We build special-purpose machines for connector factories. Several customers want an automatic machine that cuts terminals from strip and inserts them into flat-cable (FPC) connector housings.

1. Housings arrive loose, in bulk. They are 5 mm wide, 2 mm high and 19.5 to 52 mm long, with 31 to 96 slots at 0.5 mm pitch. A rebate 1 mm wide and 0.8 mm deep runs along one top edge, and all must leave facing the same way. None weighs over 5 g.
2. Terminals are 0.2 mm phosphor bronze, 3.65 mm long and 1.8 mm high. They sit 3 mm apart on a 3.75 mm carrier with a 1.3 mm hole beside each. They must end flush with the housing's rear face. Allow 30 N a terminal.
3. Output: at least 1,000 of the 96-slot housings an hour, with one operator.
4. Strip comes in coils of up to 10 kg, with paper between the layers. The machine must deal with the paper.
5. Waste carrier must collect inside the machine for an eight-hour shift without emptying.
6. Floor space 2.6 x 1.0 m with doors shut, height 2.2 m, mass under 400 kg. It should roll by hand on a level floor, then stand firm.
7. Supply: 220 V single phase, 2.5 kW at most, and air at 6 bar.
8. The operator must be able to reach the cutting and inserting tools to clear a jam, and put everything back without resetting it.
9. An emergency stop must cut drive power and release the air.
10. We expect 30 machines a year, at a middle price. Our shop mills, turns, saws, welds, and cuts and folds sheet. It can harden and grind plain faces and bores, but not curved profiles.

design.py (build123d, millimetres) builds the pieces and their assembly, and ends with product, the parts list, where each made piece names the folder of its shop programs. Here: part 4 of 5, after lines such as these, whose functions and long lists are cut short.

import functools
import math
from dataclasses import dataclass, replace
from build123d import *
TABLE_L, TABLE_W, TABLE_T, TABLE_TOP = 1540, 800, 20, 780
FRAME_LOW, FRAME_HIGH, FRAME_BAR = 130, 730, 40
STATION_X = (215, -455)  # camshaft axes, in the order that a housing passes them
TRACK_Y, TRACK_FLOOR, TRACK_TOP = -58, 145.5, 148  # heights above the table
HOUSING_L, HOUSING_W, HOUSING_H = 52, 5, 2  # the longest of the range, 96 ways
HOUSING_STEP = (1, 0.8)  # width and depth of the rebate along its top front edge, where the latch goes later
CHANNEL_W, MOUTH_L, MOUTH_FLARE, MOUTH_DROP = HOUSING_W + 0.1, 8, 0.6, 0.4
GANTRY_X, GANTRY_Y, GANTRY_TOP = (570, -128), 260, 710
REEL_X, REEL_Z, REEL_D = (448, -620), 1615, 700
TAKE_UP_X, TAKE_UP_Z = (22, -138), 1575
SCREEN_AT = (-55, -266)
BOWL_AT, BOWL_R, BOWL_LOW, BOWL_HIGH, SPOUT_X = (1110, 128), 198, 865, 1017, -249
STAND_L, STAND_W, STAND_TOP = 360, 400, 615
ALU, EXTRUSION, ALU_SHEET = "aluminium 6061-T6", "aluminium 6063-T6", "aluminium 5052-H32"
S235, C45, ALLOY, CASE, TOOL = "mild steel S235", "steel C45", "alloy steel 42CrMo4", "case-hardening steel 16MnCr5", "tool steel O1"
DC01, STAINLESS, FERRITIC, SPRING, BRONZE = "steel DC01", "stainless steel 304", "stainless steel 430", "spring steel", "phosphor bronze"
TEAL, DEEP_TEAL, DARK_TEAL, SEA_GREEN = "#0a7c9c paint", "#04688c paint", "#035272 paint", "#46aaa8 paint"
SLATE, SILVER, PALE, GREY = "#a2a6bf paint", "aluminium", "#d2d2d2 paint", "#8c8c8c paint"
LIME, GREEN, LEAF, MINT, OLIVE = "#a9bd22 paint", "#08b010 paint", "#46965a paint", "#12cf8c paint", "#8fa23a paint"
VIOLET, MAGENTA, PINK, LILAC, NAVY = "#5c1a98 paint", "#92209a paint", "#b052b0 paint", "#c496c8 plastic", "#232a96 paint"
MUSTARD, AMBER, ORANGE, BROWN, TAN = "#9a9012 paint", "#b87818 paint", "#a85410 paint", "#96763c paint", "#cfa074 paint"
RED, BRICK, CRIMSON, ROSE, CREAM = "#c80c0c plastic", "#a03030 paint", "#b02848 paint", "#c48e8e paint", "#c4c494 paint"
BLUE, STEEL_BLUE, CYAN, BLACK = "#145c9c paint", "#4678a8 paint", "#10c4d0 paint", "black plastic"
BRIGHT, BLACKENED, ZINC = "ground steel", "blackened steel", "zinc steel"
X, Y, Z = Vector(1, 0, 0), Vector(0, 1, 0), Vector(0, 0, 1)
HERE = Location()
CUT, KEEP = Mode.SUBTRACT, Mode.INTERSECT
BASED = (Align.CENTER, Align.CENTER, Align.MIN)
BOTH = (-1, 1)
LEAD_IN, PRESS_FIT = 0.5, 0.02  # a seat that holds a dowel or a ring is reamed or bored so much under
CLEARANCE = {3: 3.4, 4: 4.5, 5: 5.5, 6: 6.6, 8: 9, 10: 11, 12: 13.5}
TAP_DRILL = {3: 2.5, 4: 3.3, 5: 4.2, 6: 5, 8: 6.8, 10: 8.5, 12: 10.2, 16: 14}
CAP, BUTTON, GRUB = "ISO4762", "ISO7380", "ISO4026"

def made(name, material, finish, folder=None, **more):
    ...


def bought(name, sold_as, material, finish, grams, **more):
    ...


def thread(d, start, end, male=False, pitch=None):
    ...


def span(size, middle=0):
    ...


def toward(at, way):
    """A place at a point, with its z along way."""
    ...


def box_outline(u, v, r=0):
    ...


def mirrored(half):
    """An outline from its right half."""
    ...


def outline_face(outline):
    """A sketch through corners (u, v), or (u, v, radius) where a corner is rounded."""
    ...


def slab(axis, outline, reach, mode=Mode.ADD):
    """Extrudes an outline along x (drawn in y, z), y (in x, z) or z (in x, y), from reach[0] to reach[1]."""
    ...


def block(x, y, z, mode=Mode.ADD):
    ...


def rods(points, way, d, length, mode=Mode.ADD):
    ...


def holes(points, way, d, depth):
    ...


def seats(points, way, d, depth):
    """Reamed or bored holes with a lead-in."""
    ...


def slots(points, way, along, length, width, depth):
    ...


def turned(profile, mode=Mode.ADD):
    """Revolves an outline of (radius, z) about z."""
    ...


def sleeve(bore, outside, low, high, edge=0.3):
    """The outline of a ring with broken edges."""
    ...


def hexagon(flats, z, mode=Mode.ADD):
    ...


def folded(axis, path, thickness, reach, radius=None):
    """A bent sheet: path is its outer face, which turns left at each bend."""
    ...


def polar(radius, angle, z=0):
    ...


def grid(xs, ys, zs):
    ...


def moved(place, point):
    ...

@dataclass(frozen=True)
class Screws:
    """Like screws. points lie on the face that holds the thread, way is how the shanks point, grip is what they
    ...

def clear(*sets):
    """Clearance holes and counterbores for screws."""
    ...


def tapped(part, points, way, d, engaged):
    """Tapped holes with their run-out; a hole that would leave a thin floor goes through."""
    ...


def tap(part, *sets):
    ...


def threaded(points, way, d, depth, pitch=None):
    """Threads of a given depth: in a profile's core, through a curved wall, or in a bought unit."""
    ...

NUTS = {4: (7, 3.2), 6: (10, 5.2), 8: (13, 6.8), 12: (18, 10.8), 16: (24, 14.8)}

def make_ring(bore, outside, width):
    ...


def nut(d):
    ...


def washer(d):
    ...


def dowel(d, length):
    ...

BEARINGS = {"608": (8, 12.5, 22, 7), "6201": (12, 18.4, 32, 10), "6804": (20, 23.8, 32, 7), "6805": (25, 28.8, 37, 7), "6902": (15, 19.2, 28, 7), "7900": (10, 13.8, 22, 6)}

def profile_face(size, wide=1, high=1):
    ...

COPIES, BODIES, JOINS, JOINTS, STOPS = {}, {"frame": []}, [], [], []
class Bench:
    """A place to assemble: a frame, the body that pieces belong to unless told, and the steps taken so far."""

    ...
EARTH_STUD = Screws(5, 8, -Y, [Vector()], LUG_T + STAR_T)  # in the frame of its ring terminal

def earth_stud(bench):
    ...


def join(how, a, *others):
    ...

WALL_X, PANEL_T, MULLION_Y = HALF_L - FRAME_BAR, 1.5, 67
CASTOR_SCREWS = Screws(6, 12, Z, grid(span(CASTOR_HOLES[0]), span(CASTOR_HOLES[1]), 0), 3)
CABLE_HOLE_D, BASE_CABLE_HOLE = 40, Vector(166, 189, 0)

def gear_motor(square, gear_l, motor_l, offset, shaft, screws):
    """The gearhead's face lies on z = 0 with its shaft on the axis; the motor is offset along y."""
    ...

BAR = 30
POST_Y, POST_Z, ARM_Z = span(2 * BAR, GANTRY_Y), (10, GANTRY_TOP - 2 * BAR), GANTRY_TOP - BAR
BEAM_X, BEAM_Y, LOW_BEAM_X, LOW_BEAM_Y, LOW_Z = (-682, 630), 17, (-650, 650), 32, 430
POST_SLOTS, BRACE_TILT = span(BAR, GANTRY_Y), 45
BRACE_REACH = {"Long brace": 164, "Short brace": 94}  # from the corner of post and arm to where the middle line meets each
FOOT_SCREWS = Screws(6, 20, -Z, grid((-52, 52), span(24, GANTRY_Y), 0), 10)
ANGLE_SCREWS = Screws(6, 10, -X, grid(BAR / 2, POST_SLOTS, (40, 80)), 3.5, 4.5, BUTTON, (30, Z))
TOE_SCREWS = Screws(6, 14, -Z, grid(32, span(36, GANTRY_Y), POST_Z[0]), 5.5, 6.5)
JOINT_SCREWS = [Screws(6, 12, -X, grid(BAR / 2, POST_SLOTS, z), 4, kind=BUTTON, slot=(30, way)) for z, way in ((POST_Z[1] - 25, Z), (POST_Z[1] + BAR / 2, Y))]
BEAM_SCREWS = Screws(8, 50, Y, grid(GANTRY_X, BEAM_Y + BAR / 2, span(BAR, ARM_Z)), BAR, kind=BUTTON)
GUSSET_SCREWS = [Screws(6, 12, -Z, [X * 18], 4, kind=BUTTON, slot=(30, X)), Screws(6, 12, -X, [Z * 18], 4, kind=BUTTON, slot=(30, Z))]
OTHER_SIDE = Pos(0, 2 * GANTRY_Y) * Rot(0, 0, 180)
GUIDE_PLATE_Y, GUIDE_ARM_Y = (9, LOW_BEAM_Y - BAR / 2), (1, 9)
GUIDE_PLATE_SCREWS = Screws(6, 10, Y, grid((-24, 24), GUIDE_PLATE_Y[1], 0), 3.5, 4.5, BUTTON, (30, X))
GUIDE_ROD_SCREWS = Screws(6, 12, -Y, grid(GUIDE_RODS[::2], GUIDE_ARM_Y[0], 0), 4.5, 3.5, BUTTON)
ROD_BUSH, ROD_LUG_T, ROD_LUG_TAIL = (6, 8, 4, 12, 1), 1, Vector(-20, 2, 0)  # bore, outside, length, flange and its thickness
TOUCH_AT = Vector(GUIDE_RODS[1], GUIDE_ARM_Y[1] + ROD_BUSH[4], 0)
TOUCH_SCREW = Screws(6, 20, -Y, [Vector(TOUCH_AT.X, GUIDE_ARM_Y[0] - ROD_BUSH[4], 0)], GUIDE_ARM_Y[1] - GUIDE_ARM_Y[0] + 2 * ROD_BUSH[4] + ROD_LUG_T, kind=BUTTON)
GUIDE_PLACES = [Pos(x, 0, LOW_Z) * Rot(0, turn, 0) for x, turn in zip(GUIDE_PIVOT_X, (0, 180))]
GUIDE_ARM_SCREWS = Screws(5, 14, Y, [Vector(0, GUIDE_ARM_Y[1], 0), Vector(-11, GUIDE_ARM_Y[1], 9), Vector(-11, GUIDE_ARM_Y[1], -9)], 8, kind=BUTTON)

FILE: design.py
@made("Gantry foot", ALU, VIOLET)
def make_gantry_foot():
    with BuildPart() as part:
        slab("z", box_outline(span(126), POST_Y, 3), (0, POST_Z[0]))
        slots(grid((-52, 52), GANTRY_Y, 0), Z, Y, 42, CLEARANCE[6], POST_Z[0])
        tap(part, TOE_SCREWS, TOE_SCREWS.at(OTHER_SIDE))
    return part.part


@made("Gantry angle", ALU, LEAF)
def make_gantry_angle():
    x, z = BAR / 2, POST_Z[0]
    with BuildPart() as part:
        slab("y", [(x, z), (40, z), (40, z + 12), (x + 8, z + 12), (x + 8, 95), (x, 95)], POST_Y)
        clear(ANGLE_SCREWS, TOE_SCREWS)
    return part.part


@made("Gantry post", EXTRUSION, SILVER)
def make_gantry_post():
    with BuildPart() as part:
        slab("z", profile_face(BAR, high=2), POST_Z)
    return part.part


@made("Gantry arm", EXTRUSION, SILVER)
def make_gantry_arm():
    with BuildPart() as part:
        slab("y", profile_face(BAR, high=2), (BEAM_Y + BAR / 2, POST_Y[1]))
        threaded(grid(0, BEAM_Y + BAR / 2, span(BAR)), Y, 8, 24)
    return part.part


@made("Joint plate", S235, GREY)
def make_joint_plate():
    with BuildPart() as part:
        slab("x", box_outline(POST_Y, (POST_Z[1] - 38, POST_Z[1] + 28), 2), (BAR / 2, BAR / 2 + 4))
        clear(*JOINT_SCREWS)
    return part.part


def brace_screws(name):
    reach = BRACE_REACH[name]
    return [Screws(6, 14, Z, [Vector(0, POST_Y[0] - reach, POST_Z[1])], 7, 25, slot=(30, Y)), Screws(6, 14, Y, [Vector(0, POST_Y[0], POST_Z[1] - reach)], 7, 25, slot=(30, Z))]


def brace_place(name, tilt=BRACE_TILT):
    return Pos(0, POST_Y[0] - BRACE_REACH[name] / 2, POST_Z[1] - BRACE_REACH[name] / 2) * Rot(tilt, 0, 0)


def brace(name):
    half = BRACE_REACH[name] / math.sqrt(2)
    slab("z", profile_face(BAR), span(2 * half + 2 * BAR))
    slab("x", [(-BAR, -half - BAR), (BAR, BAR - half), (BAR, half - BAR), (-BAR, half + BAR)], span(2 * BAR), KEEP)
    clear(*[s.at(brace_place(name).inverse()) for s in brace_screws(name)])


@made("Long brace", EXTRUSION, SILVER)
def make_long_brace():
    with BuildPart() as part:
        brace("Long brace")
    return part.part


@made("Short brace", EXTRUSION, SILVER)
def make_short_brace():
    with BuildPart() as part:
        brace("Short brace")
    return part.part


@made("Reel beam", EXTRUSION, SILVER)
def make_reel_beam():
    with BuildPart() as part:
        slab("x", profile_face(BAR, high=2), BEAM_X)
        clear(BEAM_SCREWS.at(Pos(0, -BEAM_Y, -ARM_Z)))
    return part.part


@made("Low arm", EXTRUSION, SILVER)
def make_low_arm():
    with BuildPart() as part:
        slab("y", profile_face(BAR), (LOW_BEAM_Y + BAR / 2, POST_Y[0]))
    return part.part


@made("Low beam", EXTRUSION, SILVER)
def make_low_beam():
    with BuildPart() as part:
        slab("x", profile_face(BAR), LOW_BEAM_X)
    return part.part


@bought("Gusset", "die-cast corner bracket 30 x 30 for profile 30", "aluminium", SILVER, 20)
def make_gusset():
    with BuildPart() as part:
        slab("y", [(0, 0), (30, 0), (30, 4), (4, 30), (0, 30)], span(28))
        block((4, 32), span(22), (4, 32), CUT)
        clear(*GUSSET_SCREWS)
    return part.part


@made("Guide plate", ALU, "#1c9440 paint")
def make_guide_plate():
    with BuildPart() as part:
        slab("y", box_outline(span(66), span(BAR), 3), GUIDE_PLATE_Y)
        clear(GUIDE_PLATE_SCREWS)
        tap(part, GUIDE_ARM_SCREWS)
    return part.part


@made("Guide arm", ALU, BRICK)
def make_guide_arm():
    with BuildPart() as part:
        with BuildSketch() as outline:
            Circle(22)
            add(outline_face([(0, -11), (203, -11, 5), (203, 11, 5), (0, 11)]))
            fillet([v for v in outline.vertices() if 10 < v.X < 25 and abs(v.Y) > 5], 12)
        slab("y", outline.sketch, GUIDE_ARM_Y)
        clear(GUIDE_ARM_SCREWS, GUIDE_ROD_SCREWS)
        holes([TOUCH_AT], -Y, ROD_BUSH[1], 10)
    return part.part


@made("Guide rod", STAINLESS, "#a020b0 paint")
def make_guide_rod():
    with BuildPart() as part:  # the paint is masked where the strip runs
        turned([(0, 0), (4.7, 0), (5, 0.3), (5, 120), (4, 121), (0, 121)])
        tapped(part, [Z * 0], Z, 6, TOUCH_SCREW.length - TOUCH_SCREW.grip)
    return part.part


@bought("Rod bush", "flanged plain bush 6 x 8 x 4, flange 12, plastic", "PA6", BLACK, 0.2)
def make_rod_bush():
    bore, outside, length, flange, t = ROD_BUSH
    with BuildPart() as part:
        turned([(bore / 2, t), (flange / 2, t), (flange / 2, 0), (outside / 2, 0), (outside / 2, t - length), (bore / 2, t - length)])
    return part.part


@bought("Rod lug", "ring terminal M6, 1 mm2", "copper", "tin", 1.3)
def make_rod_lug():
    with BuildPart() as part:
        slab("y", box_outline((-12, 5.5), span(11), 3), (0, ROD_LUG_T))
        block((ROD_LUG_TAIL.X, -10), (0, 2 * ROD_LUG_TAIL.Y), span(4))
        holes([Y * 0], Y, 6.4, ROD_LUG_T)
    return part.part


# ---------------------------------------------------------------- reel and take-up (z along the shaft toward the front, y up)
BLOCK_W, BLOCK_FOOT, BLOCK_Z = 84, (120, 12), (-BEAM_Y - BAR / 2, BAR / 2 - BEAM_Y)
REEL_LOW, TAKE_UP_LOW = TABLE_TOP + GANTRY_TOP - REEL_Z, TABLE_TOP + GANTRY_TOP - TAKE_UP_Z
SPOKES, RIB_W, RIB_H, WEB_T, CORE_Z = 12, 6, 5, 3, (46, 87)
REEL_RINGS, REEL_WINDOWS = (62, 90, 205, 342), ((104, 190), (222, 328))  # hub ring inside and outside, middle rib, rim; the two rings of windows
REEL_BORE, DRIVE_PIN_R = 20.3, 30
RETAINER_Z, DRAG_Z = (BLOCK_Z[1], 3), (6, 17)
DRAG_SPRING_D, DRAG_WIRE, DRAG_SPRING_L, DRAG_SPRING_FREE = 5, 0.6, 8, 12
DRAG_SPRINGS = [polar(19, a) for a in (90, 210, 330)]
REEL_RETAINER_SCREWS = Screws(4, 10, -Z, [polar(23, a, BLOCK_Z[1]) for a in (30, 150, 270)], 2.5, 2.5, BUTTON)
REEL_SHAFT_SCREW = Screws(5, 12, Z, [Z * (BLOCK_Z[1] - 19.8)], 2.2, kind=BUTTON)
TAKE_UP_SCREWS = Screws(5, 55, Z, grid(span(94 / math.sqrt(2)), span(94 / math.sqrt(2), -15), BLOCK_Z[0]), 44)

WINDER_D, _, WINDER_SEAT, WINDER_RING_W = BEARINGS["6805"]
WINDER_Z, WINDER_RINGS = (BLOCK_Z[0] + 1, 20), (BLOCK_Z[0] + 4, BLOCK_Z[1] - WINDER_RING_W)  # the hub's ends, and where each bearing starts
CLUTCH_D, CLUTCH_L, TAKE_UP_SHAFT, SHAFT_FLAT = 20, 20, 10, 4
CIRCLIP_T, CIRCLIP_GROOVE = 1.2, 23.9  # DIN 471, for a shaft of 25
SPINDLE_SCREW = Screws(4, 8, -X, [(TAKE_UP_SHAFT / 2 + 8, 0, 11)], 0, 1, GRUB)


def block_screws(low):
    return Screws(6, 20, -Y, grid((-52, 52), low, -BEAM_Y), BLOCK_FOOT[1], slot=(30, X))


def shaft_block(low):
    w, (foot, t) = BLOCK_W / 2, BLOCK_FOOT
    slab("z", mirrored([(foot / 2, low), (foot / 2, low + t), (w, low + t, 4), (w, 28), (w - 3, 31)]), BLOCK_Z)
    clear(block_screws(low))


@made("Reel block", ALU, NAVY)
def make_reel_block():
    with BuildPart() as part:
        shaft_block(REEL_LOW)
        seats([Z * BLOCK_Z[1]], -Z, BEARINGS["6201"][2], 20)
        holes([Z * BLOCK_Z[1]], -Z, 24, 26)
        holes([Z * BLOCK_Z[1]], -Z, 12, BAR)
        tap(part, REEL_RETAINER_SCREWS)
    return part.part


@made("Reel retainer", ALU, NAVY)
def make_reel_retainer():
    with BuildPart() as part:
        turned(sleeve(25, 58, *RETAINER_Z))
        holes([p + Z * RETAINER_Z[1] for p in DRAG_SPRINGS], -Z, 5.5, 3)
        clear(REEL_RETAINER_SCREWS)
    return part.part


@made("Drag plate", "acetal (POM)", "white plastic")
def make_drag_plate():
    with BuildPart() as part:  # keeps the strip taut
        turned(sleeve(20.4, 50, *DRAG_Z))
        holes([p + Z * DRAG_Z[0] for p in DRAG_SPRINGS], Z, 5.5, 2)
    return part.part


@made("Drag spring", SPRING, "spring steel")
def make_drag_spring():
    return make_ring(DRAG_SPRING_D - 2 * DRAG_WIRE, DRAG_SPRING_D, DRAG_SPRING_L)


@made("Reel shaft", ALLOY, PALE)
def make_reel_shaft():
    z = BLOCK_Z[1]
    with BuildPart() as part:
        turned([(0, z - 19.8), (5.5, z - 19.8), (6, z - 19.3), (6, z), (9, z), (9, z + 4), (9.98, z + 4), (9.98, 168), (6.5, 187), (0, 187)])
        tap(part, REEL_SHAFT_SCREW)
    return part.part


@made("Shaft washer", S235, ZINC)
def make_shaft_washer():
    return make_ring(CLEARANCE[5], 17, 2)


HUB_L, HUB_SCREW = 26, Screws(6, 10, -X, [(20, 0, 18)], 0, kind=GRUB)


@made("Reel hub", ALU, "#8c1478 paint")
def make_reel_hub():
    with BuildPart() as part:
        turned([(10.5, 0), (39.5, 0), (40, 0.5), (40, 9.5), (39.5, 10), (20, 10), (20, HUB_L - 0.5), (19.5, HUB_L), (10.5, HUB_L), (10, HUB_L - 0.5), (10, 0.5)])
        seats([Y * DRIVE_PIN_R], Z, 6, 10)
        threaded(HUB_SCREW.points, -X, 6, 12)
    return part.part


def sector(radii, margin, corner):
    """The field between two spokes, margin from their middle lines."""
    half = 180 / SPOKES
    apex = margin / math.sin(math.radians(half))
    with BuildSketch() as sketch:
        Circle(radii[1])
        Circle(radii[0], mode=CUT)
        add(outline_face([(apex, 0), (apex + 400, -400 * math.tan(math.radians(half))), (apex + 400, 400 * math.tan(math.radians(half)))]), mode=KEEP)
        fillet(sketch.vertices(), corner)
    return sketch.sketch


def hub_holes(depth):
    holes([Z * 0], Z, REEL_BORE, depth)
    holes([polar(48, a) for a in (45, 135, 225, 315)], Z, 24, depth)
    holes([Y * DRIVE_PIN_R], Z, 6.5, depth)


@made("Reel flange", "ABS", LILAC)
def make_reel_flange():
    recess, ring, middle, rim = REEL_RINGS
    with BuildPart() as part:  # twelve ribbed spokes, routed from sheet
        Cylinder(REEL_D / 2, WEB_T + RIB_H, align=BASED)
        fields = [(sector(radii, RIB_W / 2, 4), WEB_T) for radii in ((ring, middle - RIB_W / 2), (middle + RIB_W / 2, rim))]
        for face, low in fields + [(sector(radii, 14, 10), 0) for radii in REEL_WINDOWS]:
            with BuildSketch(Plane.XY.offset(low)):
                with PolarLocations(0, SPOKES, 180 / SPOKES):
                    add(face)
            extrude(amount=WEB_T + RIB_H, mode=CUT)
        holes([Z * WEB_T], Z, 2 * recess, RIB_H)
        hub_holes(WEB_T)
    return part.part


@made("Reel core", "ABS", LILAC)
def make_reel_core():
    with BuildPart() as part:
        Cylinder(REEL_RINGS[1], CORE_Z[1] - CORE_Z[0], align=BASED)
        hub_holes(CORE_Z[1] - CORE_Z[0])
    return part.part


@made("Take-up bracket", ALU, BROWN)
def make_take_up_bracket():
    with BuildPart() as part:
        shaft_block(TAKE_UP_LOW)
        holes([Z * BLOCK_Z[0]], Z, WINDER_SEAT - 4, BAR)
        seats([Z * BLOCK_Z[0]], Z, WINDER_SEAT - PRESS_FIT, WINDER_RINGS[0] + WINDER_RING_W - BLOCK_Z[0])
        seats([Z * BLOCK_Z[1]], -Z, WINDER_SEAT - PRESS_FIT, WINDER_RING_W)
        threaded(TAKE_UP_SCREWS.points, Z, 5, 14)
        holes(TAKE_UP_SCREWS.points, Z, TAP_DRILL[5], BAR)
    return part.part


@made("Take-up spindle", C45, "#a0a428 paint")
def make_take_up_spindle():
    with BuildPart() as part:  # winds up the paper between the strip's layers, and so turns the reel
        turned([(0, 2), (4.5, 2), (5, 2.5), (5, 20), (10.5, 20), (11, 20.5), (11, 156), (7, 164), (7, 170), (6, 171), (0, 171)])
    return part.part


@made("Take-up hub", C45, MINT)
def make_take_up_hub():
    (low, high), r, groove, stub = WINDER_Z, WINDER_D / 2, WINDER_RINGS[0] - CIRCLIP_T - 0.1, TAKE_UP_SHAFT / 2
    seat = CLUTCH_D / 2 + 0.02  # the clutch goes in with retaining compound
    with BuildPart() as part:  # carries the spindle in two bearings, so that clutch and gearhead bear torque only
        turned([(seat + 0.3, low), (r - 0.3, low), (r, low + 0.3), (r, groove), (CIRCLIP_GROOVE / 2, groove), (CIRCLIP_GROOVE / 2, WINDER_RINGS[0]), (r, WINDER_RINGS[0]),
                (r, BLOCK_Z[1]), (14, BLOCK_Z[1]), (14, high - 0.5), (13.5, high), (stub + 0.55, high), (stub + 0.05, high - 0.5), (stub + 0.05, 1), (stub + 1, 1), (stub + 1, low + CLUTCH_L),
                (seat, low + CLUTCH_L), (seat, low + 0.3)])
        threaded([(14, 0, SPINDLE_SCREW.points[0][2])], -X, 4, 10)
    return part.part


@bought("Hub circlip", f"shaft circlip DIN 471 {WINDER_D} x {CIRCLIP_T}, groove {CIRCLIP_GROOVE} x 1.3", "spring steel", BLACKENED, 1.8, flexible=True)
def make_hub_circlip():
    with BuildPart() as part:
        add(make_ring(CIRCLIP_GROOVE, BEARINGS["6805"][1] - 0.2, CIRCLIP_T))
        block(span(4.2), (-20, 0), (0, CIRCLIP_T), CUT)
    return part.part


@bought("Slip clutch", f"friction torque limiter {TAKE_UP_SHAFT} x {CLUTCH_D} x {CLUTCH_L}, D bore, slips at 0.5 N m", "steel", BRIGHT, 30)
def make_slip_clutch():
    with BuildPart() as part:
        turned(sleeve(TAKE_UP_SHAFT, CLUTCH_D, 0, CLUTCH_L))
        block((SHAFT_FLAT, TAKE_UP_SHAFT / 2 + 1), span(7), (0, CLUTCH_L))
    return part.part


TAKE_UP_MOTOR = "induction gear motor 220 V 25 W, 80 mm, 15:1, 87 rpm, 2.3 N m"  # 100 mm/s on the bare spindle, for 75 of strip


@bought("Take-up motor", TAKE_UP_MOTOR, "aluminium", MAGENTA, 2120)
def make_take_up_motor():
    with BuildPart() as part:
        gear_motor(80, 44, 70, -15, TAKE_UP_SHAFT, TAKE_UP_SCREWS.at(Pos(0, 0, -BLOCK_Z[0])))
    return part.part


@bought("Take-up motor shaft", TAKE_UP_MOTOR, "steel", BRIGHT, 29)
def make_take_up_motor_shaft():
    with BuildPart() as part:
        rods([-Z * 14.9], Z, TAKE_UP_SHAFT, 46.9)
        block((SHAFT_FLAT, TAKE_UP_SHAFT), span(TAKE_UP_SHAFT), (1, 32), CUT)
    return part.part


def build_gantry():
    table = Bench(Pos(0, 0, TABLE_TOP))
    for k, x in enumerate(GANTRY_X):
        place = Bench(Pos(x, 0, TABLE_TOP), tag=str(k + 1))
        place.mount("Gantry foot", FOOT_SCREWS)
        place.put("Gantry post", Pos(0, GANTRY_Y))
        place.put("Gantry arm", Pos(0, 0, ARM_Z))
        for side in (HERE, OTHER_SIDE):
            place.mount("Gantry angle", ANGLE_SCREWS, TOE_SCREWS, place=side, way=Z)
            place.mount("Joint plate", *JOINT_SCREWS, place=side)
        for name in reversed(BRACE_REACH):
            place.nuts(*brace_screws(name))
            place.put(name, brace_place(name), -Y - Z, 40)
            place.screw(*brace_screws(name))
        place.put("Low arm", Pos(0, 0, LOW_Z), -Y)
        place.mount("Gusset", *GUSSET_SCREWS, place=Plane((0, POST_Y[0], LOW_Z - BAR / 2), x_dir=-Y, z_dir=-Z).location, way=X + Z, travel=30)
    table.put("Reel beam", Pos(0, BEAM_Y, ARM_Z), -Y)
    table.screw(BEAM_SCREWS)
    table.put("Low beam", Pos(0, LOW_BEAM_Y, LOW_Z), -Y)
    corners = [((x + s * BAR / 2, LOW_BEAM_Y + BAR / 2, LOW_Z), s) for x in GANTRY_X for s in BOTH] + [((GANTRY_X[0] + BAR / 2, BEAM_Y + BAR / 2, z), 1) for z in span(BAR, ARM_Z)]
    for at, s in corners:
        table.mount("Gusset", *GUSSET_SCREWS, place=Plane(at, x_dir=X * s, z_dir=Y).location, way=X + Z, travel=30)
    for k, place in enumerate(GUIDE_PLACES):
        guide, arm = table.on(place), table.aside(place)
        guide.mount("Guide plate", GUIDE_PLATE_SCREWS)
        join("press", arm.put("Guide arm"), *[arm.put("Rod bush", toward((TOUCH_AT.X, y, 0), Y * s), Y * s, 20) for s, y in zip(BOTH, GUIDE_ARM_Y)])
        arm.put("Guide rod", [toward(p, -Y) for p in GUIDE_ROD_SCREWS.points + TOUCH_SCREW.points], -Y, 20)
        arm.put("Rod lug", Pos(TOUCH_AT), Y, 20)
        arm.screw(GUIDE_ROD_SCREWS, TOUCH_SCREW)
        guide.fit(arm, f"guide arm {k + 1}", -Y, 40)
        guide.screw(GUIDE_ARM_SCREWS)


def build_reel(k):
    """The screw in the shaft's end gets threadlocker."""
    stand = Bench(Pos(REEL_X[k], 0, REEL_Z) * Rot(90, 0, 0), tag=str(k + 1))
    stand.mount("Reel block", block_screws(REEL_LOW))
    spindle = stand.aside()
    shaft = spindle.put("Reel shaft", body="reel")
    join("press", shaft, *[spindle.bearing("6201", Pos(0, 0, BLOCK_Z[1] - z), -Z, "reel")[0] for z in (10, 20)])
    spindle.put("Shaft washer", Pos(REEL_SHAFT_SCREW.seats[0]), -Z, 20, "reel")
    spindle.screw(REEL_SHAFT_SCREW, body="reel")
    stand.fit(spindle, "reel spindle", Z, 40)
    stand.mount("Reel retainer", REEL_RETAINER_SCREWS, travel=200)
    springs = stand.put("Drag spring", [Pos(p) for p in DRAG_SPRINGS], Z, 20)
    plate = stand.put("Drag plate", travel=200)
    for copy, p in zip(springs, DRAG_SPRINGS):
        stand.spring(copy, p, p + Z * DRAG_SPRING_L, "frame")
    back, front = Pos(0, 0, CORE_Z[0]) * Rot(0, 180, 0), Pos(0, 0, CORE_Z[1])

    def hub(side, name):
        group = stand.aside(side * Pos(0, 0, WEB_T), "reel")
        copy = group.put("Reel hub")
        join("press", copy, group.put(dowel(6, 16), Pos(0, DRIVE_PIN_R, -10), -Z, 20))
        stand.fit(group, name, Z, 200)
        stand.on(side * Pos(0, 0, WEB_T), "reel").screw(HUB_SCREW)
        return copy

    rear_hub = hub(back, "rear hub")
    reel = stand.aside(body="reel")
    join("glue", reel.put("Reel core", Pos(0, 0, CORE_Z[0])), reel.put("Reel flange", back, -Z), reel.put("Reel flange", front))
    stand.fit(reel, "reel", Z, 170)
    hub(front, "front hub")
    stand.joint("reel", "hinge", Z * BLOCK_Z[1], Z, holds_by=[plate, rear_hub])

    winder = Bench(Pos(TAKE_UP_X[k], 0, TAKE_UP_Z) * Rot(90, 0, 0), tag=str(k + 1))
    bracket = winder.mount("Take-up bracket", block_screws(TAKE_UP_LOW))
    rings = [winder.bearing("6805", Pos(0, 0, z), Z * s, "take-up") for s, z in zip(BOTH, WINDER_RINGS)]
    join("press", bracket, *[outer for _, outer in rings])
    turning = winder.aside(body="take-up")
    sleeve_copy, clutch = turning.put("Take-up hub"), turning.put("Slip clutch", Pos(0, 0, WINDER_Z[0]), -Z, 30)
    winder.fit(turning, "take-up hub", Z, 40)
    join("glue", sleeve_copy, clutch)
    join("press", sleeve_copy, *[inner for inner, _ in rings])
    join("snap", sleeve_copy, winder.put("Hub circlip", Pos(0, 0, WINDER_RINGS[0] - CIRCLIP_T), -Z, 20, "take-up"))
    motor = winder.unit({"Take-up motor": None, "Take-up motor shaft": "take-up"}, Pos(0, 0, BLOCK_Z[0]), -Z, 50)
    join("press", clutch, motor[1])
    winder.screw(TAKE_UP_SCREWS)
    winder.put("Take-up spindle", body="take-up")
    winder.screw(SPINDLE_SCREW, body="take-up")
    winder.joint("take-up", "hinge", Z * BLOCK_Z[0], Z)
    winder.drive("take-up", motor, 2.3, 3, 520)  # at the gearhead; the clutch passes 0.5 of it


# ================================================================ operator's screen (origin on the table under its post)
BOX_W, BOX_Y, BOX_Z, BOX_KNEE, BOX_TOP_Y, BOX_T, BOX_SIDE = 246, (-76, 44), (432, 684), 515, -44, 2, 6
BOX_PATH = [(BOX_Y[1], BOX_Z[1]), (BOX_TOP_Y, BOX_Z[1]), (BOX_Y[0], BOX_KNEE), (BOX_Y[0], BOX_Z[0]), (BOX_Y[1], BOX_Z[0])]
SLOPE = Vector(0, BOX_TOP_Y - BOX_Y[0], BOX_Z[1] - BOX_KNEE).normalized()
SCREEN_PLACE = Plane((0, (BOX_Y[0] + BOX_TOP_Y) / 2, (BOX_KNEE + BOX_Z[1]) / 2), x_dir=X, z_dir=X.cross(SLOPE)).location
SCREEN_CUT, BUTTON_Z, ROCKER_X, BUTTON_X, STOP_X = (184, 126), 460, -91, (-44, 0, 44), 90
ROCKER_CUT = (22, 28.5)
FLANGE_T, SCREEN_POST_D = 8, 32
FLANGE_SCREWS = Screws(6, 20, -Z, [polar(31, a) for a in (45, 135, 225, 315)], FLANGE_T)
FLANGE_SET_SCREWS = Screws(6, 8, -X, grid(24, 0, (20, 35)), 0, kind=GRUB)
TOP_FLANGE = Pos(0, 0, BOX_Z[0]) * Rot(180, 0, 0)
BOX_SCREWS = replace(FLANGE_SCREWS, length=16).at(TOP_FLANGE)
TOUCH_SCREWS = Screws(3, 6, Z, grid(span(194), span(134), 0), BOX_T)
BACK_SCREWS = Screws(3, 8, -Y, grid(span(BOX_W - BOX_SIDE), BOX_Y[1], (BOX_Z[0] + 20, BOX_Z[1] - 20)), 1.5, kind=BUTTON)
LAMP_SCREWS = Screws(4, 12, -Z, [polar(29, a, BOX_Z[1] - BOX_T) for a in (0, 90, 180, 270)], 6 + BOX_T, kind=BUTTON)
LAMP_Z = (806, 864, 920, 981)


def post_flange():
    turned([(13, 0), (37.5, 0), (38, 0.5), (38, FLANGE_T), (24, FLANGE_T), (24, 42), (23, 43), (16.6, 43), (16.1, 42.5), (16.1, 4), (13, 4)])
    clear(FLANGE_SCREWS)
    threaded(FLANGE_SET_SCREWS.points, -X, 6, 10)


@made("Foot flange", ALU, CRIMSON, "post_flange")
def make_foot_flange():
    with BuildPart() as part:
        post_flange()
    return part.part


@made("Top flange", ALU, "#a88c14 paint", "post_flange")
def make_top_flange():
    with BuildPart() as part:
        post_flange()
    return part.part


@made("Screen post", S235, "#6e8232 paint")
def make_screen_post():
    with BuildPart() as part:
        rods([Z * 4], Z, SCREEN_POST_D, BOX_Z[0] - 8)
        holes([Z * 0], Z, SCREEN_POST_D - 4, BOX_Z[0])
    return part.part


def panel_place(x):
    return Plane((x, BOX_Y[0], BUTTON_Z), x_dir=X, z_dir=-Y).location


@made("Screen box", ALU_SHEET, ROSE)
def make_screen_box():
    with BuildPart() as part:
        folded("x", BOX_PATH, BOX_T, span(BOX_W - 2 * BOX_SIDE))
        extrude(SCREEN_PLACE * outline_face(box_outline(span(SCREEN_CUT[0]), span(SCREEN_CUT[1]), 2)), amount=BOX_T, both=True, mode=CUT)
        holes(grid(BUTTON_X, BOX_Y[0], BUTTON_Z), Y, 19.2, BOX_T)
        holes([(STOP_X, BOX_Y[0], BUTTON_Z)], Y, 22.3, BOX_T)
        block(span(ROCKER_CUT[0], ROCKER_X), span(2 * BOX_T, BOX_Y[0]), span(ROCKER_CUT[1], BUTTON_Z), CUT)
        holes([Z * BOX_Z[0]], Z, 26, BOX_T)
        holes([Z * BOX_Z[1]], -Z, 26, BOX_T)
        holes(BOX_SCREWS.points, Z, CLEARANCE[6], BOX_T)
        clear(TOUCH_SCREWS.at(SCREEN_PLACE), LAMP_SCREWS)
    return part.part


@made("Box side", ALU, ROSE)
def make_box_side():
    with BuildPart() as part:
        slab("x", [(*p, 2 * BOX_T * (0 < k < 4)) for k, p in enumerate(BOX_PATH)], span(BOX_SIDE))
        tap(part, replace(BACK_SCREWS, points=[Vector(0, p.Y, p.Z) for p in BACK_SCREWS.points[:2]]))
    return part.part


@made("Box back", ALU_SHEET, SEA_GREEN)
def make_box_back():
    with BuildPart() as part:
        slab("y", box_outline(span(BOX_W + 2), BOX_Z, 1), (BOX_Y[1], BOX_Y[1] + 1.5))
        clear(BACK_SCREWS)
    return part.part


TOUCH_PANEL, TOWER = "7 inch touch panel 24 V 8 W, 204 x 145", "tower lamp 24 V 3 W, red, green and yellow, on a pole"


@bought("Touch panel", TOUCH_PANEL, "ABS", BLACK, 520)
def make_touch_panel():
    with BuildPart() as part:
        slab("z", box_outline(span(204), span(145), 4), (0, 7))
        slab("z", box_outline(span(SCREEN_CUT[0] - 1), span(SCREEN_CUT[1] - 1), 3), (-28, 0))
        block(span(154), span(88, 4), (5, 7), CUT)
        threaded(TOUCH_SCREWS.points, Z, 3, 5.5)
    return part.part


@bought("Touch glass", TOUCH_PANEL, "glass", "#0c6410 plastic", 40)
def make_touch_glass():
    with BuildPart() as part:
        block(span(154), span(88, 4), (5, 6.2))
    return part.part


def panel_switch(d, bezel, high, depth):
    turned([(0, high), (bezel / 2 - 1, high), (bezel / 2, high - 1), (bezel / 2, 0), (d / 2, 0), (d / 2, -14), (d / 2 - 1.5, -14), (d / 2 - 1.5, -depth), (0, -depth)])
    thread(d, Z * 0, -Z * 14, male=True, pitch=1)


def panel_nut(d):
    hexagon(d + 4, (-BOX_T - 4, -BOX_T))
    threaded([-Z * BOX_T], -Z, d, 4, pitch=1)


@bought("Push button", "panel push button 19 mm, momentary, 1 NO, 24 V 2 A", "stainless steel", "#34506a plastic", 22)
def make_push_button():
    with BuildPart() as part:
        panel_switch(19, 22, 4, 34)
        rods([Z * 4], Z, 14, 2)
    return part.part


@bought("Button nut", "panel nut M19 x 1", "brass", ZINC, 4)
def make_button_nut():
    with BuildPart() as part:
        panel_nut(19)
    return part.part


E_STOP = "emergency stop button 22 mm, 40 mm head, twist release, 2 NC, 24 V 3 A"


@bought("Stop button", E_STOP, "PA6", BLACK, 45)
def make_stop_button():
    with BuildPart() as part:
        panel_switch(22, 30, 18, 45)
    return part.part


@bought("Stop mushroom", E_STOP, "PA6", RED, 12)
def make_stop_mushroom():
    with BuildPart() as part:
        turned([(0, 18), (12, 18), (20, 22), (20, 29, 3), (0, 32)])
    return part.part


@bought("Stop nut", "panel nut M22 x 1", "brass", ZINC, 5)
def make_stop_nut():
    with BuildPart() as part:
        panel_nut(22)
    return part.part


@bought("Rocker switch", "snap-in rocker switch for control on and off, 2-pole, 24 V 10 A", "PA6", "#b43030 plastic", 14)
def make_rocker_switch():
    w, h = ROCKER_CUT[0] - 0.3, ROCKER_CUT[1] - 0.3
    with BuildPart() as part:
        block(span(25), span(31), (0, 2))
        slab("x", [(-11, 2), (11, 2), (11, 7), (0, 4), (-11, 3)], span(17))
        block(span(w), span(h), (-22, 0))
        slab("x", mirrored([(h / 2 + 0.7, -BOX_T - 0.05), (h / 2, -10)]), span(8))
    return part.part


@bought("Lamp pole", TOWER, "aluminium", "#7a6a14 paint", 110)
def make_lamp_pole():
    z = BOX_Z[1]
    with BuildPart() as part:
        turned([(5.5, z), (34, z), (34, z + 6), (15, z + 6), (13, z + 14), (8, z + 14), (8, LAMP_Z[0]), (5.5, LAMP_Z[0])])
        clear(LAMP_SCREWS)
    return part.part


def lamp_tier(k):
    low, high = LAMP_Z[k:k + 2]
    turned([(0, low), (22, low), (24, low + 2), (24, high - 3), (22, high), (0, high)])


@bought("Yellow tier", TOWER, "PC", "#aab432 plastic", 50)
def make_yellow_tier():
    with BuildPart() as part:
        lamp_tier(0)
    return part.part


@bought("Green tier", TOWER, "PC", "#38b048 plastic", 50)
def make_green_tier():
    with BuildPart() as part:
        lamp_tier(1)
    return part.part


@bought("Red tier", TOWER, "PC", "#c42c48 plastic", 50)
def make_red_tier():
    with BuildPart() as part:
        lamp_tier(2)
    return part.part


def build_screen():
    stand = Bench(Pos(*SCREEN_AT, TABLE_TOP))
    stand.mount("Foot flange", FLANGE_SCREWS)
    stand.put("Screen post")
    stand.put("Top flange", TOP_FLANGE)
    stand.screw(FLANGE_SET_SCREWS, FLANGE_SET_SCREWS.at(TOP_FLANGE))
    box = stand.aside()
    shell = box.put("Screen box")
    join("weld", shell, *[box.put("Box side", Pos(s * (BOX_W - BOX_SIDE) / 2, 0), X * s) for s in BOTH])  # TIG, ground flush
    stand.fit(box, "screen box")
    stand.screw_in_turn(BOX_SCREWS)
    stand.put(nut(6), [Pos(p + Z * BOX_T) for p in BOX_SCREWS.points], Z, 20)
    join("glue", *stand.on(SCREEN_PLACE).unit({"Touch panel": None, "Touch glass": None}))
    stand.screw(TOUCH_SCREWS.at(SCREEN_PLACE))
    join("snap", shell, stand.put("Rocker switch", panel_place(ROCKER_X), -Y))
    stand.put("Push button", [panel_place(x) for x in BUTTON_X], -Y)
    stand.put("Button nut", [panel_place(x) for x in BUTTON_X], Y, 50)
    stand.on(panel_place(STOP_X)).unit({"Stop button": None, "Stop mushroom": None})
    stand.put("Stop nut", panel_place(STOP_X), Y, 60)
    stand.unit(dict.fromkeys(("Lamp pole", "Yellow tier", "Green tier", "Red tier")))
    stand.screw_in_turn(LAMP_SCREWS)
    for point in LAMP_SCREWS.points:  # through the open back
        stand.steps.append({"put": [stand.copy(nut(4), toward(point, -Z))], "path": [[0, 0, -12], [0, 100, 0]]})
    stand.mount("Box back", BACK_SCREWS)


# ================================================================ bowl feeder (origin on the floor under its axis)
TUBE, TUBE_WALL, STAND_PLATE, LEG_LOW, RUNG_Z = 40, 2, 6, 120, 299
LEG_X, LEG_Y, LEG_TOP = span(STAND_L - TUBE), span(STAND_W - TUBE), STAND_TOP - STAND_PLATE
STAND_CASTOR = Pos(70, 70)  # from its leg; the wheel clears the foot whichever way it turns
DRIVE_D, DRIVE_BASE_D, DRIVE_Z, CARRIER_Z, SHELL_T = 300, 296, (650, 690), (BOWL_LOW - 15, BOWL_LOW), 1.5
MOUNTS = [polar(108, a, STAND_TOP) for a in (30, 150, 270)]
LEAF_R, LEAF_ANGLE, LEAF_W, LEAF_T, LEAF_L, LEAF_HOLES = 105, 75, 40, 6, 152, 122  # the bowl rings just above the magnet's 100 Hz
LEAF_PLACES = [Rot(0, 0, a) * Pos(LEAF_R, 0, (DRIVE_Z[1] + CARRIER_Z[0]) / 2) for a in (90, 210, 330)]
LEAF_LEAN = Rot(LEAF_ANGLE - 90, 0, 0)
SEAT_LOW, FLIPPED = (DRIVE_Z[1] - CARRIER_Z[0]) / 2, Rot(180, 0, 0)
LEAF_SCREW = Screws(10, 20, -Y, [Vector(0, -LEAF_T / 2, -LEAF_HOLES / 2)], LEAF_T + 2).at(LEAF_LEAN)
SEAT_SCREWS = Screws(6, 20, Z, grid((-12, 12), -40, SEAT_LOW), 8)
COIL_TOP, AIR_GAP, BOWL_CABLE_HOLE = 800, 0.8, Vector(-60, 20, 0)
BOWL_EARTH = Plane(BOWL_CABLE_HOLE + Vector(0, 50, DRIVE_Z[0]), x_dir=-X, z_dir=-Y).location
COIL_SCREWS = Screws(6, 16, -Z, grid((-42, 42), 0, DRIVE_Z[1]), 5)
ARMATURE_SCREWS = Screws(6, 20, -Z, grid((-22, 22), 0, CARRIER_Z[0]), 8, 7)
SKIRT_SCREWS = [Screws(4, 10, -polar(1, a), [polar(DRIVE_BASE_D / 2, a, sum(DRIVE_Z) / 2)], (DRIVE_D - DRIVE_BASE_D) / 2, kind=BUTTON) for a in (0, 120, 240)]
BOWL_WALL_T, BOWL_FLOOR_T, BOWL_SWING = 2, 3, 0.08  # degrees: 0.27 mm each way on the spiral, and 1.6 g upward
BOWL_INSIDE, LID_Z, LID_T = BOWL_R - BOWL_WALL_T, 956, 3
MAGNET_D, MAGNET_H, MAGNET_AT, LUG_PLACES = 10, 4.5, Vector(BOWL_INSIDE - 9, 0, LID_Z - LID_T), [Rot(0, 0, a) for a in (90, 210, 330)]
BOWL_BOLT = Screws(12, 20, -Z, [Z * BOWL_LOW], BOWL_FLOOR_T + 2.5)
BOWL_SCREWS = Screws(8, 16, -Z, [polar(125, a, BOWL_LOW) for a in range(30, 360, 60)], BOWL_FLOOR_T, kind=BUTTON)  # they hold 1300 N m, and the shaking asks 115
OUTLET_Y, OUTLET_Z, OUTLET_W, OUTLET_MOUTH = TRACK_Y - BOWL_AT[1], TABLE_TOP + TRACK_FLOOR, 9, CHANNEL_W + 0.4
OUTLET_WALL = OUTLET_Y - CHANNEL_W / 2  # the face that the housings run along
# The selector. On the ledge, a housing whose rebate lies up and outward passes under the wiper, with its centre of gravity 0.3
# inside the ledge's edge; the wiper pushes any other 0.3 or more over the edge, and it falls back into the bowl
LEDGE_X, LEDGE_W = (-15, 55.5), 2.95
WIPER_X, WIPER_REACH, WIPER_LOW = (0, 34, 44), HOUSING_STEP[0] - 0.1, HOUSING_H - HOUSING_STEP[1] + 0.1
SPIRAL_W, SPIRAL_T, SPIRAL_TURN, SPIRAL_END, SPIRAL_TOP = 16, 2, 330, 286.7, OUTLET_Z + 0.1
SPIRAL_PITCH = (SPIRAL_TOP - BOWL_LOW - BOWL_FLOOR_T) * 360 / SPIRAL_TURN
WALL_WINDOW, SEAM_GAP = (244, 259), 0.5


def square_tube(length):
    with BuildSketch() as section:
        RectangleRounded(TUBE, TUBE, 3)
        RectangleRounded(TUBE - 2 * TUBE_WALL, TUBE - 2 * TUBE_WALL, 1, mode=CUT)
    slab("z", section.sketch, span(length))
    holes([(-TUBE / 2, 0, length / 2 - 60)], X, 4, TUBE_WALL)  # vent for welding


@made("Stand leg", S235, TAN)
def make_stand_leg():
    with BuildPart() as part:
        square_tube(LEG_TOP - LEG_LOW - 10)
    return part.part


@made("Short rung", S235, TAN)
def make_short_rung():
    with BuildPart() as part:
        square_tube(STAND_L - 2 * TUBE)
    return part.part


@made("Long rung", S235, TAN)
def make_long_rung():
    with BuildPart() as part:
        square_tube(STAND_W - 2 * TUBE)
    return part.part


@made("Leg plate", S235, TAN)
def make_leg_plate():
    with BuildPart() as part:
        slab("z", box_outline((-25, 102), (-25, 102), 6), (0, 10))
        tap(part, CASTOR_SCREWS.at(STAND_CASTOR))
        threaded([Z * 0], Z, 16, 10)
    return part.part

@made("Stand top", S235, TAN)
def make_stand_top():
    with BuildPart() as part:
        slab("z", box_outline(span(STAND_L), span(STAND_W), 3), (LEG_TOP, STAND_TOP))
        holes(MOUNTS, -Z, CLEARANCE[8], STAND_PLATE)
        holes([BOWL_CABLE_HOLE + Z * STAND_TOP], -Z, 16, STAND_PLATE)
    return part.part


@bought("Grommet", f"snap-in cable bush 16, bore 12, for plate {STAND_PLATE}", "rubber", "black rubber", 1)
def make_grommet():
    with BuildPart() as part:
        turned([(6, -2), (8, -2), (8.6, 0), (8, 0), (8, STAND_PLATE), (10, STAND_PLATE), (10, STAND_PLATE + 1.5), (6, STAND_PLATE + 1.5)])
    return part.part


STAND_FOOT = "levelling foot M16 x 180, rubber base 72, 800 kg"


@bought("Stand foot", STAND_FOOT, "rubber", "black rubber", 180)
def make_stand_foot():
    with BuildPart() as part:
        turned([(0, 0), (36, 0), (36, 12), (24, 28), (0, 28)])
    return part.part


@bought("Stand stem", STAND_FOOT, "steel", SLATE, 320)
def make_stand_stem():
    with BuildPart() as part:
        rods([Z * 28], Z, 16, 180)
        hexagon(24, (28, 41))
        thread(16, Z * 208, Z * 45, male=True)
    return part.part


@bought("Drive mount", "rubber buffer 28 x 35, two studs M8", "rubber", LIME, 45)
def make_drive_mount():
    with BuildPart() as part:
        rods([Z * 0], Z, 28, DRIVE_Z[0] - STAND_TOP)
        rods([-Z * 16], Z, 8, 66)
        thread(8, -Z * 16, Z * 0, male=True)
        thread(8, Z * 35, Z * 50, male=True)
    return part.part


def seat_screws(upper):
    """The screws of the three lower seats come through the base, those of the upper ones through the carrier."""
    screws = replace(SEAT_SCREWS, sink=7) if upper else replace(SEAT_SCREWS, length=50, grip=DRIVE_Z[1] - DRIVE_Z[0])
    return screws.at(*[p * FLIPPED if upper else p for p in LEAF_PLACES])


@made("Drive base", S235, LIME)
def make_drive_base():
    with BuildPart() as part:
        rods([Z * DRIVE_Z[0]], Z, DRIVE_BASE_D, DRIVE_Z[1] - DRIVE_Z[0])
        holes([BOWL_CABLE_HOLE + Z * DRIVE_Z[0]], Z, 16, 40)
        clear(seat_screws(False))
        tapped(part, [Vector(p.X, p.Y, DRIVE_Z[0]) for p in MOUNTS], Z, 8, 15)
        tap(part, COIL_SCREWS, EARTH_STUD.at(BOWL_EARTH), *SKIRT_SCREWS)
    return part.part


@made("Leaf seat", S235, BLACKENED)
def make_leaf_seat():
    face = [moved(LEAF_LEAN, (0, -LEAF_T / 2, z)) for z in (-LEAF_L, -LEAF_HOLES / 2 + 14)]
    foot = face[0] + (face[1] - face[0]) * ((SEAT_LOW - face[0].Z) / (face[1].Z - face[0].Z))
    with BuildPart() as part:
        slab("x", [(-50, SEAT_LOW), (foot.Y, SEAT_LOW), (face[1].Y, face[1].Z), (-50, face[1].Z)], span(LEAF_W))
        tap(part, LEAF_SCREW, SEAT_SCREWS)
    return part.part


@made("Bowl leaf", SPRING, "spring steel")
def make_bowl_leaf():
    with BuildPart() as part:
        slab("y", box_outline(span(LEAF_W), span(LEAF_L), 3), span(LEAF_T))
        holes(grid(0, -LEAF_T / 2, span(LEAF_HOLES)), Y, CLEARANCE[10], LEAF_T)
    return part.part


@made("Bowl carrier", ALU, LIME)
def make_bowl_carrier():
    with BuildPart() as part:
        rods([Z * CARRIER_Z[0]], Z, DRIVE_D - 14, CARRIER_Z[1] - CARRIER_Z[0])
        clear(seat_screws(True), ARMATURE_SCREWS)
        tap(part, BOWL_BOLT, BOWL_SCREWS)
    return part.part


VIBRATOR = "vibrator electromagnet with armature, 220 V 300 VA, 100 Hz"


@bought("Armature", VIBRATOR, "steel", ZINC, 980)
def make_armature():
    with BuildPart() as part:
        block(span(66), span(40), (COIL_TOP + AIR_GAP, CARRIER_Z[0]))
        tap(part, ARMATURE_SCREWS)
    return part.part


@bought("Bowl coil", VIBRATOR, "steel", "copper", 2600)
def make_bowl_coil():
    with BuildPart() as part:
        block(span(100), span(50), (DRIVE_Z[1], DRIVE_Z[1] + 5))
        block(span(66), span(40), (DRIVE_Z[1], COIL_TOP))
        slab("z", box_outline(span(50), span(72), 10), (DRIVE_Z[1] + 25, COIL_TOP - 8))
        clear(COIL_SCREWS)
    return part.part


def shell(radius, thickness, z, start):
    """A rolled sheet whose seam lies at the angle start."""
    turn = 360 - math.degrees(SEAM_GAP / radius)
    revolve(Rot(0, 0, start) * (Plane.XZ * outline_face(box_outline((radius - thickness, radius), z))), Axis.Z, turn)


SKIRT_Z, SKIRT_SEAM, BOWL_SEAM = (DRIVE_Z[0], BOWL_LOW - 3), 225, 222


@made("Drive skirt", DC01, LIME)
def make_drive_skirt():
    with BuildPart() as part:
        shell(DRIVE_D / 2, SHELL_T, SKIRT_Z, SKIRT_SEAM)
        for s in SKIRT_SCREWS:
            holes([s.seats[0] - s.way], s.way, CLEARANCE[4], 4)
    return part.part


@made("Bowl wall", STAINLESS, LIME)
def make_bowl_wall():
    with BuildPart() as part:
        shell(BOWL_R, BOWL_WALL_T, (BOWL_LOW, BOWL_HIGH), BOWL_SEAM)
        window = outline_face(box_outline((BOWL_R - 5, BOWL_R + 5), (OUTLET_Z - 4.1, OUTLET_Z + 2.6)))
        revolve(Rot(0, 0, WALL_WINDOW[0]) * (Plane.XZ * window), Axis.Z, WALL_WINDOW[1] - WALL_WINDOW[0], mode=CUT)
    return part.part


SPIRAL_R = BOWL_INSIDE - 0.1 - SPIRAL_W / 2
SPIRAL_PLACE = Pos(0, 0, BOWL_LOW + BOWL_FLOOR_T - SPIRAL_T / 2) * Rot(0, 0, SPIRAL_END + SPIRAL_TURN)


@made("Bowl floor", STAINLESS, LIME, inside="stainless steel")
def make_bowl_floor():
    sunk = 360 * SPIRAL_T / SPIRAL_PITCH + 0.1
    with BuildPart() as part:  # the spiral starts flush with it, in a notch
        rods([Z * BOWL_LOW], Z, 2 * BOWL_INSIDE - 0.2, BOWL_FLOOR_T)
        notch = outline_face(box_outline((SPIRAL_R - SPIRAL_W / 2 - 0.1, BOWL_R), (BOWL_LOW, BOWL_LOW + BOWL_FLOOR_T)))
        revolve(Rot(0, 0, SPIRAL_END + SPIRAL_TURN - sunk) * (Plane.XZ * notch), Axis.Z, sunk + 0.05, mode=CUT)
        holes([Z * BOWL_LOW], Z, CLEARANCE[12], BOWL_FLOOR_T)
        clear(BOWL_SCREWS)
    return part.part


@made("Bowl spiral", STAINLESS, "stainless steel")
def make_bowl_spiral():
    with BuildPart() as part:  # the housings climb it clockwise
        with BuildLine() as path:
            Helix(SPIRAL_PITCH, SPIRAL_PITCH * SPIRAL_TURN / 360, SPIRAL_R, lefthand=True)
        with BuildSketch(Plane(path.line @ 0, x_dir=X, z_dir=path.line % 0)):
            Rectangle(SPIRAL_W, SPIRAL_T)
        sweep(path=path.line, is_frenet=True)
    return part.part


SCRAPER_TILT = math.degrees(math.atan(SPIRAL_PITCH / (2 * math.pi * BOWL_INSIDE)))
SCRAPER_PLACE = Pos(0, 0, SPIRAL_TOP - SPIRAL_PITCH * (360 - SPIRAL_END) / 360 + HOUSING_H + 0.6) * Rot(0, 0, 90) * Rot(0, SCRAPER_TILT, 0)


@made("Bowl scraper", STAINLESS, "stainless steel")
def make_bowl_scraper():
    with BuildPart() as part:  # it runs out into the wall, and turns off the housings that stand on edge or lie on others
        Cylinder(BOWL_INSIDE - 0.1, 2, align=BASED)
        block((0, BOWL_R), (-BOWL_R, SPIRAL_W - 0.5 - BOWL_INSIDE), (0, 2), KEEP)
    return part.part


@made("Bowl wiper", STAINLESS, "stainless steel")
def make_bowl_wiper():
    (end, held, start), reach, z = WIPER_X, OUTLET_WALL + WIPER_REACH, OUTLET_Z + WIPER_LOW
    with BuildPart() as part:  # its edge and the ledge's are dressed on trial
        slab("z", [(end, -BOWL_R), (BOWL_R, -BOWL_R), (BOWL_R, OUTLET_WALL), (start, OUTLET_WALL), (held, reach), (end, reach)], (z, z + 2))
        rods([Z * z], Z, 2 * BOWL_INSIDE - 0.1, 2, KEEP)
    return part.part


@made("Bowl outlet", STAINLESS, LIME, inside="stainless steel")
def make_bowl_outlet():
    (a, b), inner, low, top = LEDGE_X, OUTLET_Y + OUTLET_W / 2, OUTLET_Z - 4, OUTLET_Z + 2.5
    half, wide, easing = CHANNEL_W / 2, OUTLET_MOUTH / 2, SPOUT_X + HOUSING_L
    with BuildPart() as part:  # its outer wall grows out of the bowl's with no step; the channel eases toward the hand-over
        slab("z", [(SPOUT_X, inner), (SPOUT_X, inner - OUTLET_W), (b, inner - OUTLET_W), (b, OUTLET_WALL + LEDGE_W), (a, OUTLET_WALL + LEDGE_W, 1.5), (a, inner)], (low, top))
        with BuildPart(mode=CUT):
            block((0, BOWL_R), (-BOWL_R, 0), (low, top))
            holes([Z * low], Z, 2 * BOWL_INSIDE - 0.1, top - low)
        slab("z", [(SPOUT_X, OUTLET_Y - wide), (easing, OUTLET_WALL), (b, OUTLET_WALL), (b, inner), (a, inner), (a, inner - 0.8), (a - 20, OUTLET_Y + half), (easing, OUTLET_Y + half), (SPOUT_X, OUTLET_Y + wide)],
             (OUTLET_Z, top), CUT)
        block((WIPER_X[0] - 0.5, b), span(2 * OUTLET_W, OUTLET_Y), (OUTLET_Z + WIPER_LOW, top), CUT)
    return part.part


@made("Bowl spout", STAINLESS, LIME)
def make_bowl_spout():
    low, top = OUTLET_Z - 8, OUTLET_Z + 10
    with BuildPart() as part:  # a pocket from below lightens it
        block((SPOUT_X, 0), (-BOWL_R - 2, OUTLET_Y + 8), (low, top))
        holes([Z * BOWL_LOW], Z, 2 * BOWL_R + 0.1, 100)
        block((SPOUT_X, 0), span(OUTLET_W + 0.1, OUTLET_Y), (low, OUTLET_Z + 2.55), CUT)
        slab("z", box_outline((SPOUT_X + 4, -60), (-BOWL_R, OUTLET_Y - OUTLET_W / 2 - 2), 2.5), (low, top - 2), CUT)
    return part.part


@made("Lid lug", FERRITIC, LIME)
def make_lid_lug():
    seat = MAGNET_AT - Z * MAGNET_H
    with BuildPart() as part:  # the magnet stands in a recess, so that the lid can't creep
        block(span(17.4, seat.X), span(20), (seat.Z - 2, seat.Z + 1))
        holes([seat], Z, MAGNET_D + 0.2, 1)
    return part.part


@bought("Lid magnet", f"ferrite pot magnet {MAGNET_D} x {MAGNET_H}, 4 N", "steel", ZINC, 2)
def make_lid_magnet():
    with BuildPart() as part:  # three hold five times what the shaking lifts the lid with
        rods([MAGNET_AT], -Z, MAGNET_D, MAGNET_H)
    return part.part


@made("Bowl lid", "ABS", "#b4c828 plastic")
def make_bowl_lid():
    with BuildPart() as part:  # pressed down between two lugs with 15 N, it tips up
        rods([Z * LID_Z], -Z, 2 * BOWL_INSIDE - 2, LID_T)
    return part.part


def build_bowl():
    """Every thread of the drive and the bowl gets threadlocker."""
    floor = Bench(Pos(*BOWL_AT, 0))
    stand = floor.aside()
    top = stand.put("Stand top")
    corners = grid(LEG_X, LEG_Y, 0)
    legs = stand.put("Stand leg", [Pos(p + Z * (LEG_TOP + LEG_LOW + 10) / 2) * Rot(0, 0, 0 if p.X > 0 else 180) * FLIPPED for p in corners], -Z)
    join("weld", top, *legs)  # MIG
    for z in (LEG_TOP - TUBE / 2, RUNG_Z):
        for k, rung in enumerate(stand.put("Short rung", [Pos(0, y, z) * Rot(0, -90, 0) for y in LEG_Y], -Z, 510)):
            join("weld", rung, legs[k], legs[k + 2])
        for k, rung in enumerate(stand.put("Long rung", [Pos(x, 0, z) * Rot(0, 0, 90) * Rot(0, -90, 0) for x in LEG_X], -Z, 510)):
            join("weld", rung, legs[2 * k], legs[2 * k + 1])
    plates = [Pos(p + Z * LEG_LOW) * Rot(0, 0, a) for p, a in zip(corners, (180, 90, -90, 0))]  # each reaches outward
    for leg, plate in zip(legs, stand.put("Leg plate", plates, -Z)):
        join("weld", leg, plate)
    join("snap", top, stand.put("Grommet", Pos(BOWL_CABLE_HOLE + Z * LEG_TOP), Z, 20))
    for p in corners:
        foot = stand.aside(Pos(p))
        foot.unit({"Stand foot": None, "Stand stem": None})
        foot.put(nut(16), Pos(0, 0, LEG_LOW - NUTS[16][1]), travel=110)
        stand.fit(foot, f"stand foot {len(COPIES['Stand foot'])}", -Z, 100)
    for place in plates:
        stand.mount("Castor", CASTOR_SCREWS, place=place * STAND_CASTOR * Rot(0, 0, 180))

    drive = floor.aside()
    drive.put("Drive base")
    earth_stud(drive.on(BOWL_EARTH))
    drive.put("Drive mount", [Pos(p) for p in MOUNTS], -Z)
    magnet = drive.unit({"Bowl coil": None, "Armature": "bowl"})
    drive.screw(COIL_SCREWS)
    drive.put("Leaf seat", LEAF_PLACES)
    drive.screw(seat_screws(False))
    carrier = floor.aside(body="bowl")
    carrier.put("Bowl carrier")
    carrier.put("Leaf seat", [p * FLIPPED for p in LEAF_PLACES], -Z)
    carrier.screw(seat_screws(True))
    for place, end, body in [(p, e, b) for e, b in ((HERE, None), (FLIPPED, "bowl")) for p in LEAF_PLACES]:
        bench = drive.on(place * end, body)
        if not body:
            bench.spring(bench.put("Bowl leaf", LEAF_LEAN, Y, 20), *[moved(LEAF_LEAN, Z * z) for z in span(LEAF_HOLES)], "bowl")
        elif place is LEAF_PLACES[0]:
            drive.steps.append({"group": "bowl carrier", "steps": carrier.steps})
            drive.steps.append({"put": ["@bowl carrier"], "from": [0, 0, 1], "travel": 200, "turn": {"at": drive.point(Z), "axis": [0, 0, 1], "angle": 10}})
        bench.put(washer(10), toward(LEAF_SCREW.seats[0], LEAF_SCREW.way), -LEAF_SCREW.way, 10)
        bench.screw(LEAF_SCREW)
    drive.screw(ARMATURE_SCREWS, body="bowl")
    drive.put("Drive skirt", travel=230)
    drive.screw(*SKIRT_SCREWS)
    stand.fit(drive, "bowl drive", Z, 60)
    stand.put(nut(8), [toward(p - Z * STAND_PLATE, -Z) for p in MOUNTS], -Z, 20)

    bowl = floor.aside(body="bowl")
    wall = bowl.put("Bowl wall")
    join("weld", wall, bowl.put("Bowl floor", way=-Z), bowl.put("Bowl spiral", SPIRAL_PLACE, Z, 160))  # TIG
    outlet = bowl.put("Bowl outlet", way=-X, travel=330)
    join("weld", outlet, wall)
    join("weld", bowl.put("Bowl spout", travel=110), wall, outlet)
    join("weld", wall, bowl.put("Bowl wiper", travel=120), bowl.put("Bowl scraper", SCRAPER_PLACE, Z, 120))
    lugs = bowl.put("Lid lug", LUG_PLACES)
    join("weld", wall, *lugs)
    stand.fit(bowl, "bowl", Z, 60)
    stand.put(washer(12), Pos(0, 0, BOWL_LOW + BOWL_FLOOR_T), body="bowl")
    stand.screw(BOWL_BOLT, BOWL_SCREWS, body="bowl")
    lid = stand.aside(body="bowl")
    disc = lid.put("Bowl lid")
    for lug, pot in zip(lugs, lid.put("Lid magnet", LUG_PLACES, -Z, 20)):
        join("glue", disc, pot)
        join("magnet", pot, lug)
    stand.fit(lid, "bowl lid", Z, 80)
    floor.fit(stand, "bowl feeder", X, 300)
    # all three leaves bend, and lift the bowl a quarter of what their ends move on
    floor.joint("bowl", "hinge", Z * BOWL_LOW, Z, (-BOWL_SWING, BOWL_SWING), flexes="Bowl leaf-1")
    floor.drive("bowl", magnet, 20, 30, 50)


# ================================================================ controls (each device about the middle of its back), on a plate behind the rear doors
BOARD_Y, BOARD_T, BOARD_Z, ROW_Z = MULLION_Y + FRAME_BAR / 2, 5, (200, 660), 480
BOARD_FACE = BOARD_Y + BOARD_T
BOARD_SCREWS = Screws(6, 14, -Y, grid((FRAME_BAR / 2 - WALL_X, WALL_X - FRAME_BAR / 2), BOARD_Y, (BOARD_Z[0] + 30, BOARD_Z[1] - 30)), BOARD_T, slot=(40, Z))
# name: width, height, depth, and where each copy hangs (x, z)
DEVICES = {"Main switch": (54, 80, 75, [(650, ROW_Z)]), "Mains filter": (50, 90, 40, [(570, ROW_Z)]), "Contactor": (45, 78, 86, [(495, ROW_Z)]),
           "Cam drive": (55, 150, 130, [(330, ROW_Z), (-340, ROW_Z)]), "Index drive": (40, 150, 130, [(x, ROW_Z) for x in (425, 235, -165, -250)]),
           "Controller": (180, 90, 83, [(40, ROW_Z)]), "Safety relay": (23, 100, 112, [(-100, ROW_Z)]), "Power supply": (40, 125, 113, [(170, ROW_Z)]),
           "Motor relays": (60, 80, 62, [(-440, ROW_Z)]), "Terminal row": (150, 50, 42, [(380, 300)]), "Valve manifold": (140, 80, 60, [(-560, ROW_Z)]),
           "Fibre amplifiers": (44, 70, 36, [(255, 330), (-140, 330)])}
TRAY_L, TRAY_REACH, TRAY_Z, TRAY_T = 1380, 240, (605, 620, 640), 1.5  # its floor, its lip, and the top of its flange
TRAY_SCREWS = Screws(4, 6, -Y, grid(range(-640, 641, 320), BOARD_FACE, TRAY_Z[2] - 9), TRAY_T, kind=BUTTON)
MAIN_EARTH, INLET_BACK = Pos(680, BOARD_FACE, 300), 18
VIBRATOR_BOXES = [Pos(640, -203), Pos(683, 105) * Rot(0, 0, 180), Pos(46, 101) * Rot(0, 0, 180)]
OUTPUT_GLAND = Vector(0, 55, 32)
VIBRATOR_SCREWS = Screws(4, 10, -Z, grid((-30, 30), (-57, 57), 0), 1.5, kind=BUTTON)
CABLE_HOLES = [(-607, 157), (-677, 85), (-287, -205), (-172, -205), (-33, 200), (35, 215), (-225, 293), (-140, 60), (-36, 58),
               (388, -205), (504, -205), (669, -299), (667, 215), (599, 200), (596, 56), (509, 69), (473, 292)]
SPARE_HOLES = [CABLE_HOLES[k] for k in (7, 15, 16)]
SPARE_THREADS = [(-580, 79), (-630, 80), (-749, -69), (-691, -69), *[(x - 101, y) for x in STATION_X for y in (-62, 180)]]
STATION_HOLES = [(x + BASE_CABLE_HOLE.X, BASE_CABLE_HOLE.Y) for x in STATION_X]
HOOK_PLACES = [Pos(x, 253, -TABLE_T) for x in (-370, -200, -80, 290, 550)]
HOOK_SCREW = Screws(6, 10, Z, [-Y * 14], 2)
TABLE_EARTH = Plane((630, 130, -TABLE_T), x_dir=X, z_dir=Y).location


def device_screws(name):
    h = DEVICES[name][1] / 2 + 6
    return Screws(4, 6, -Y, grid(0, 0, (-h, h)), 2)
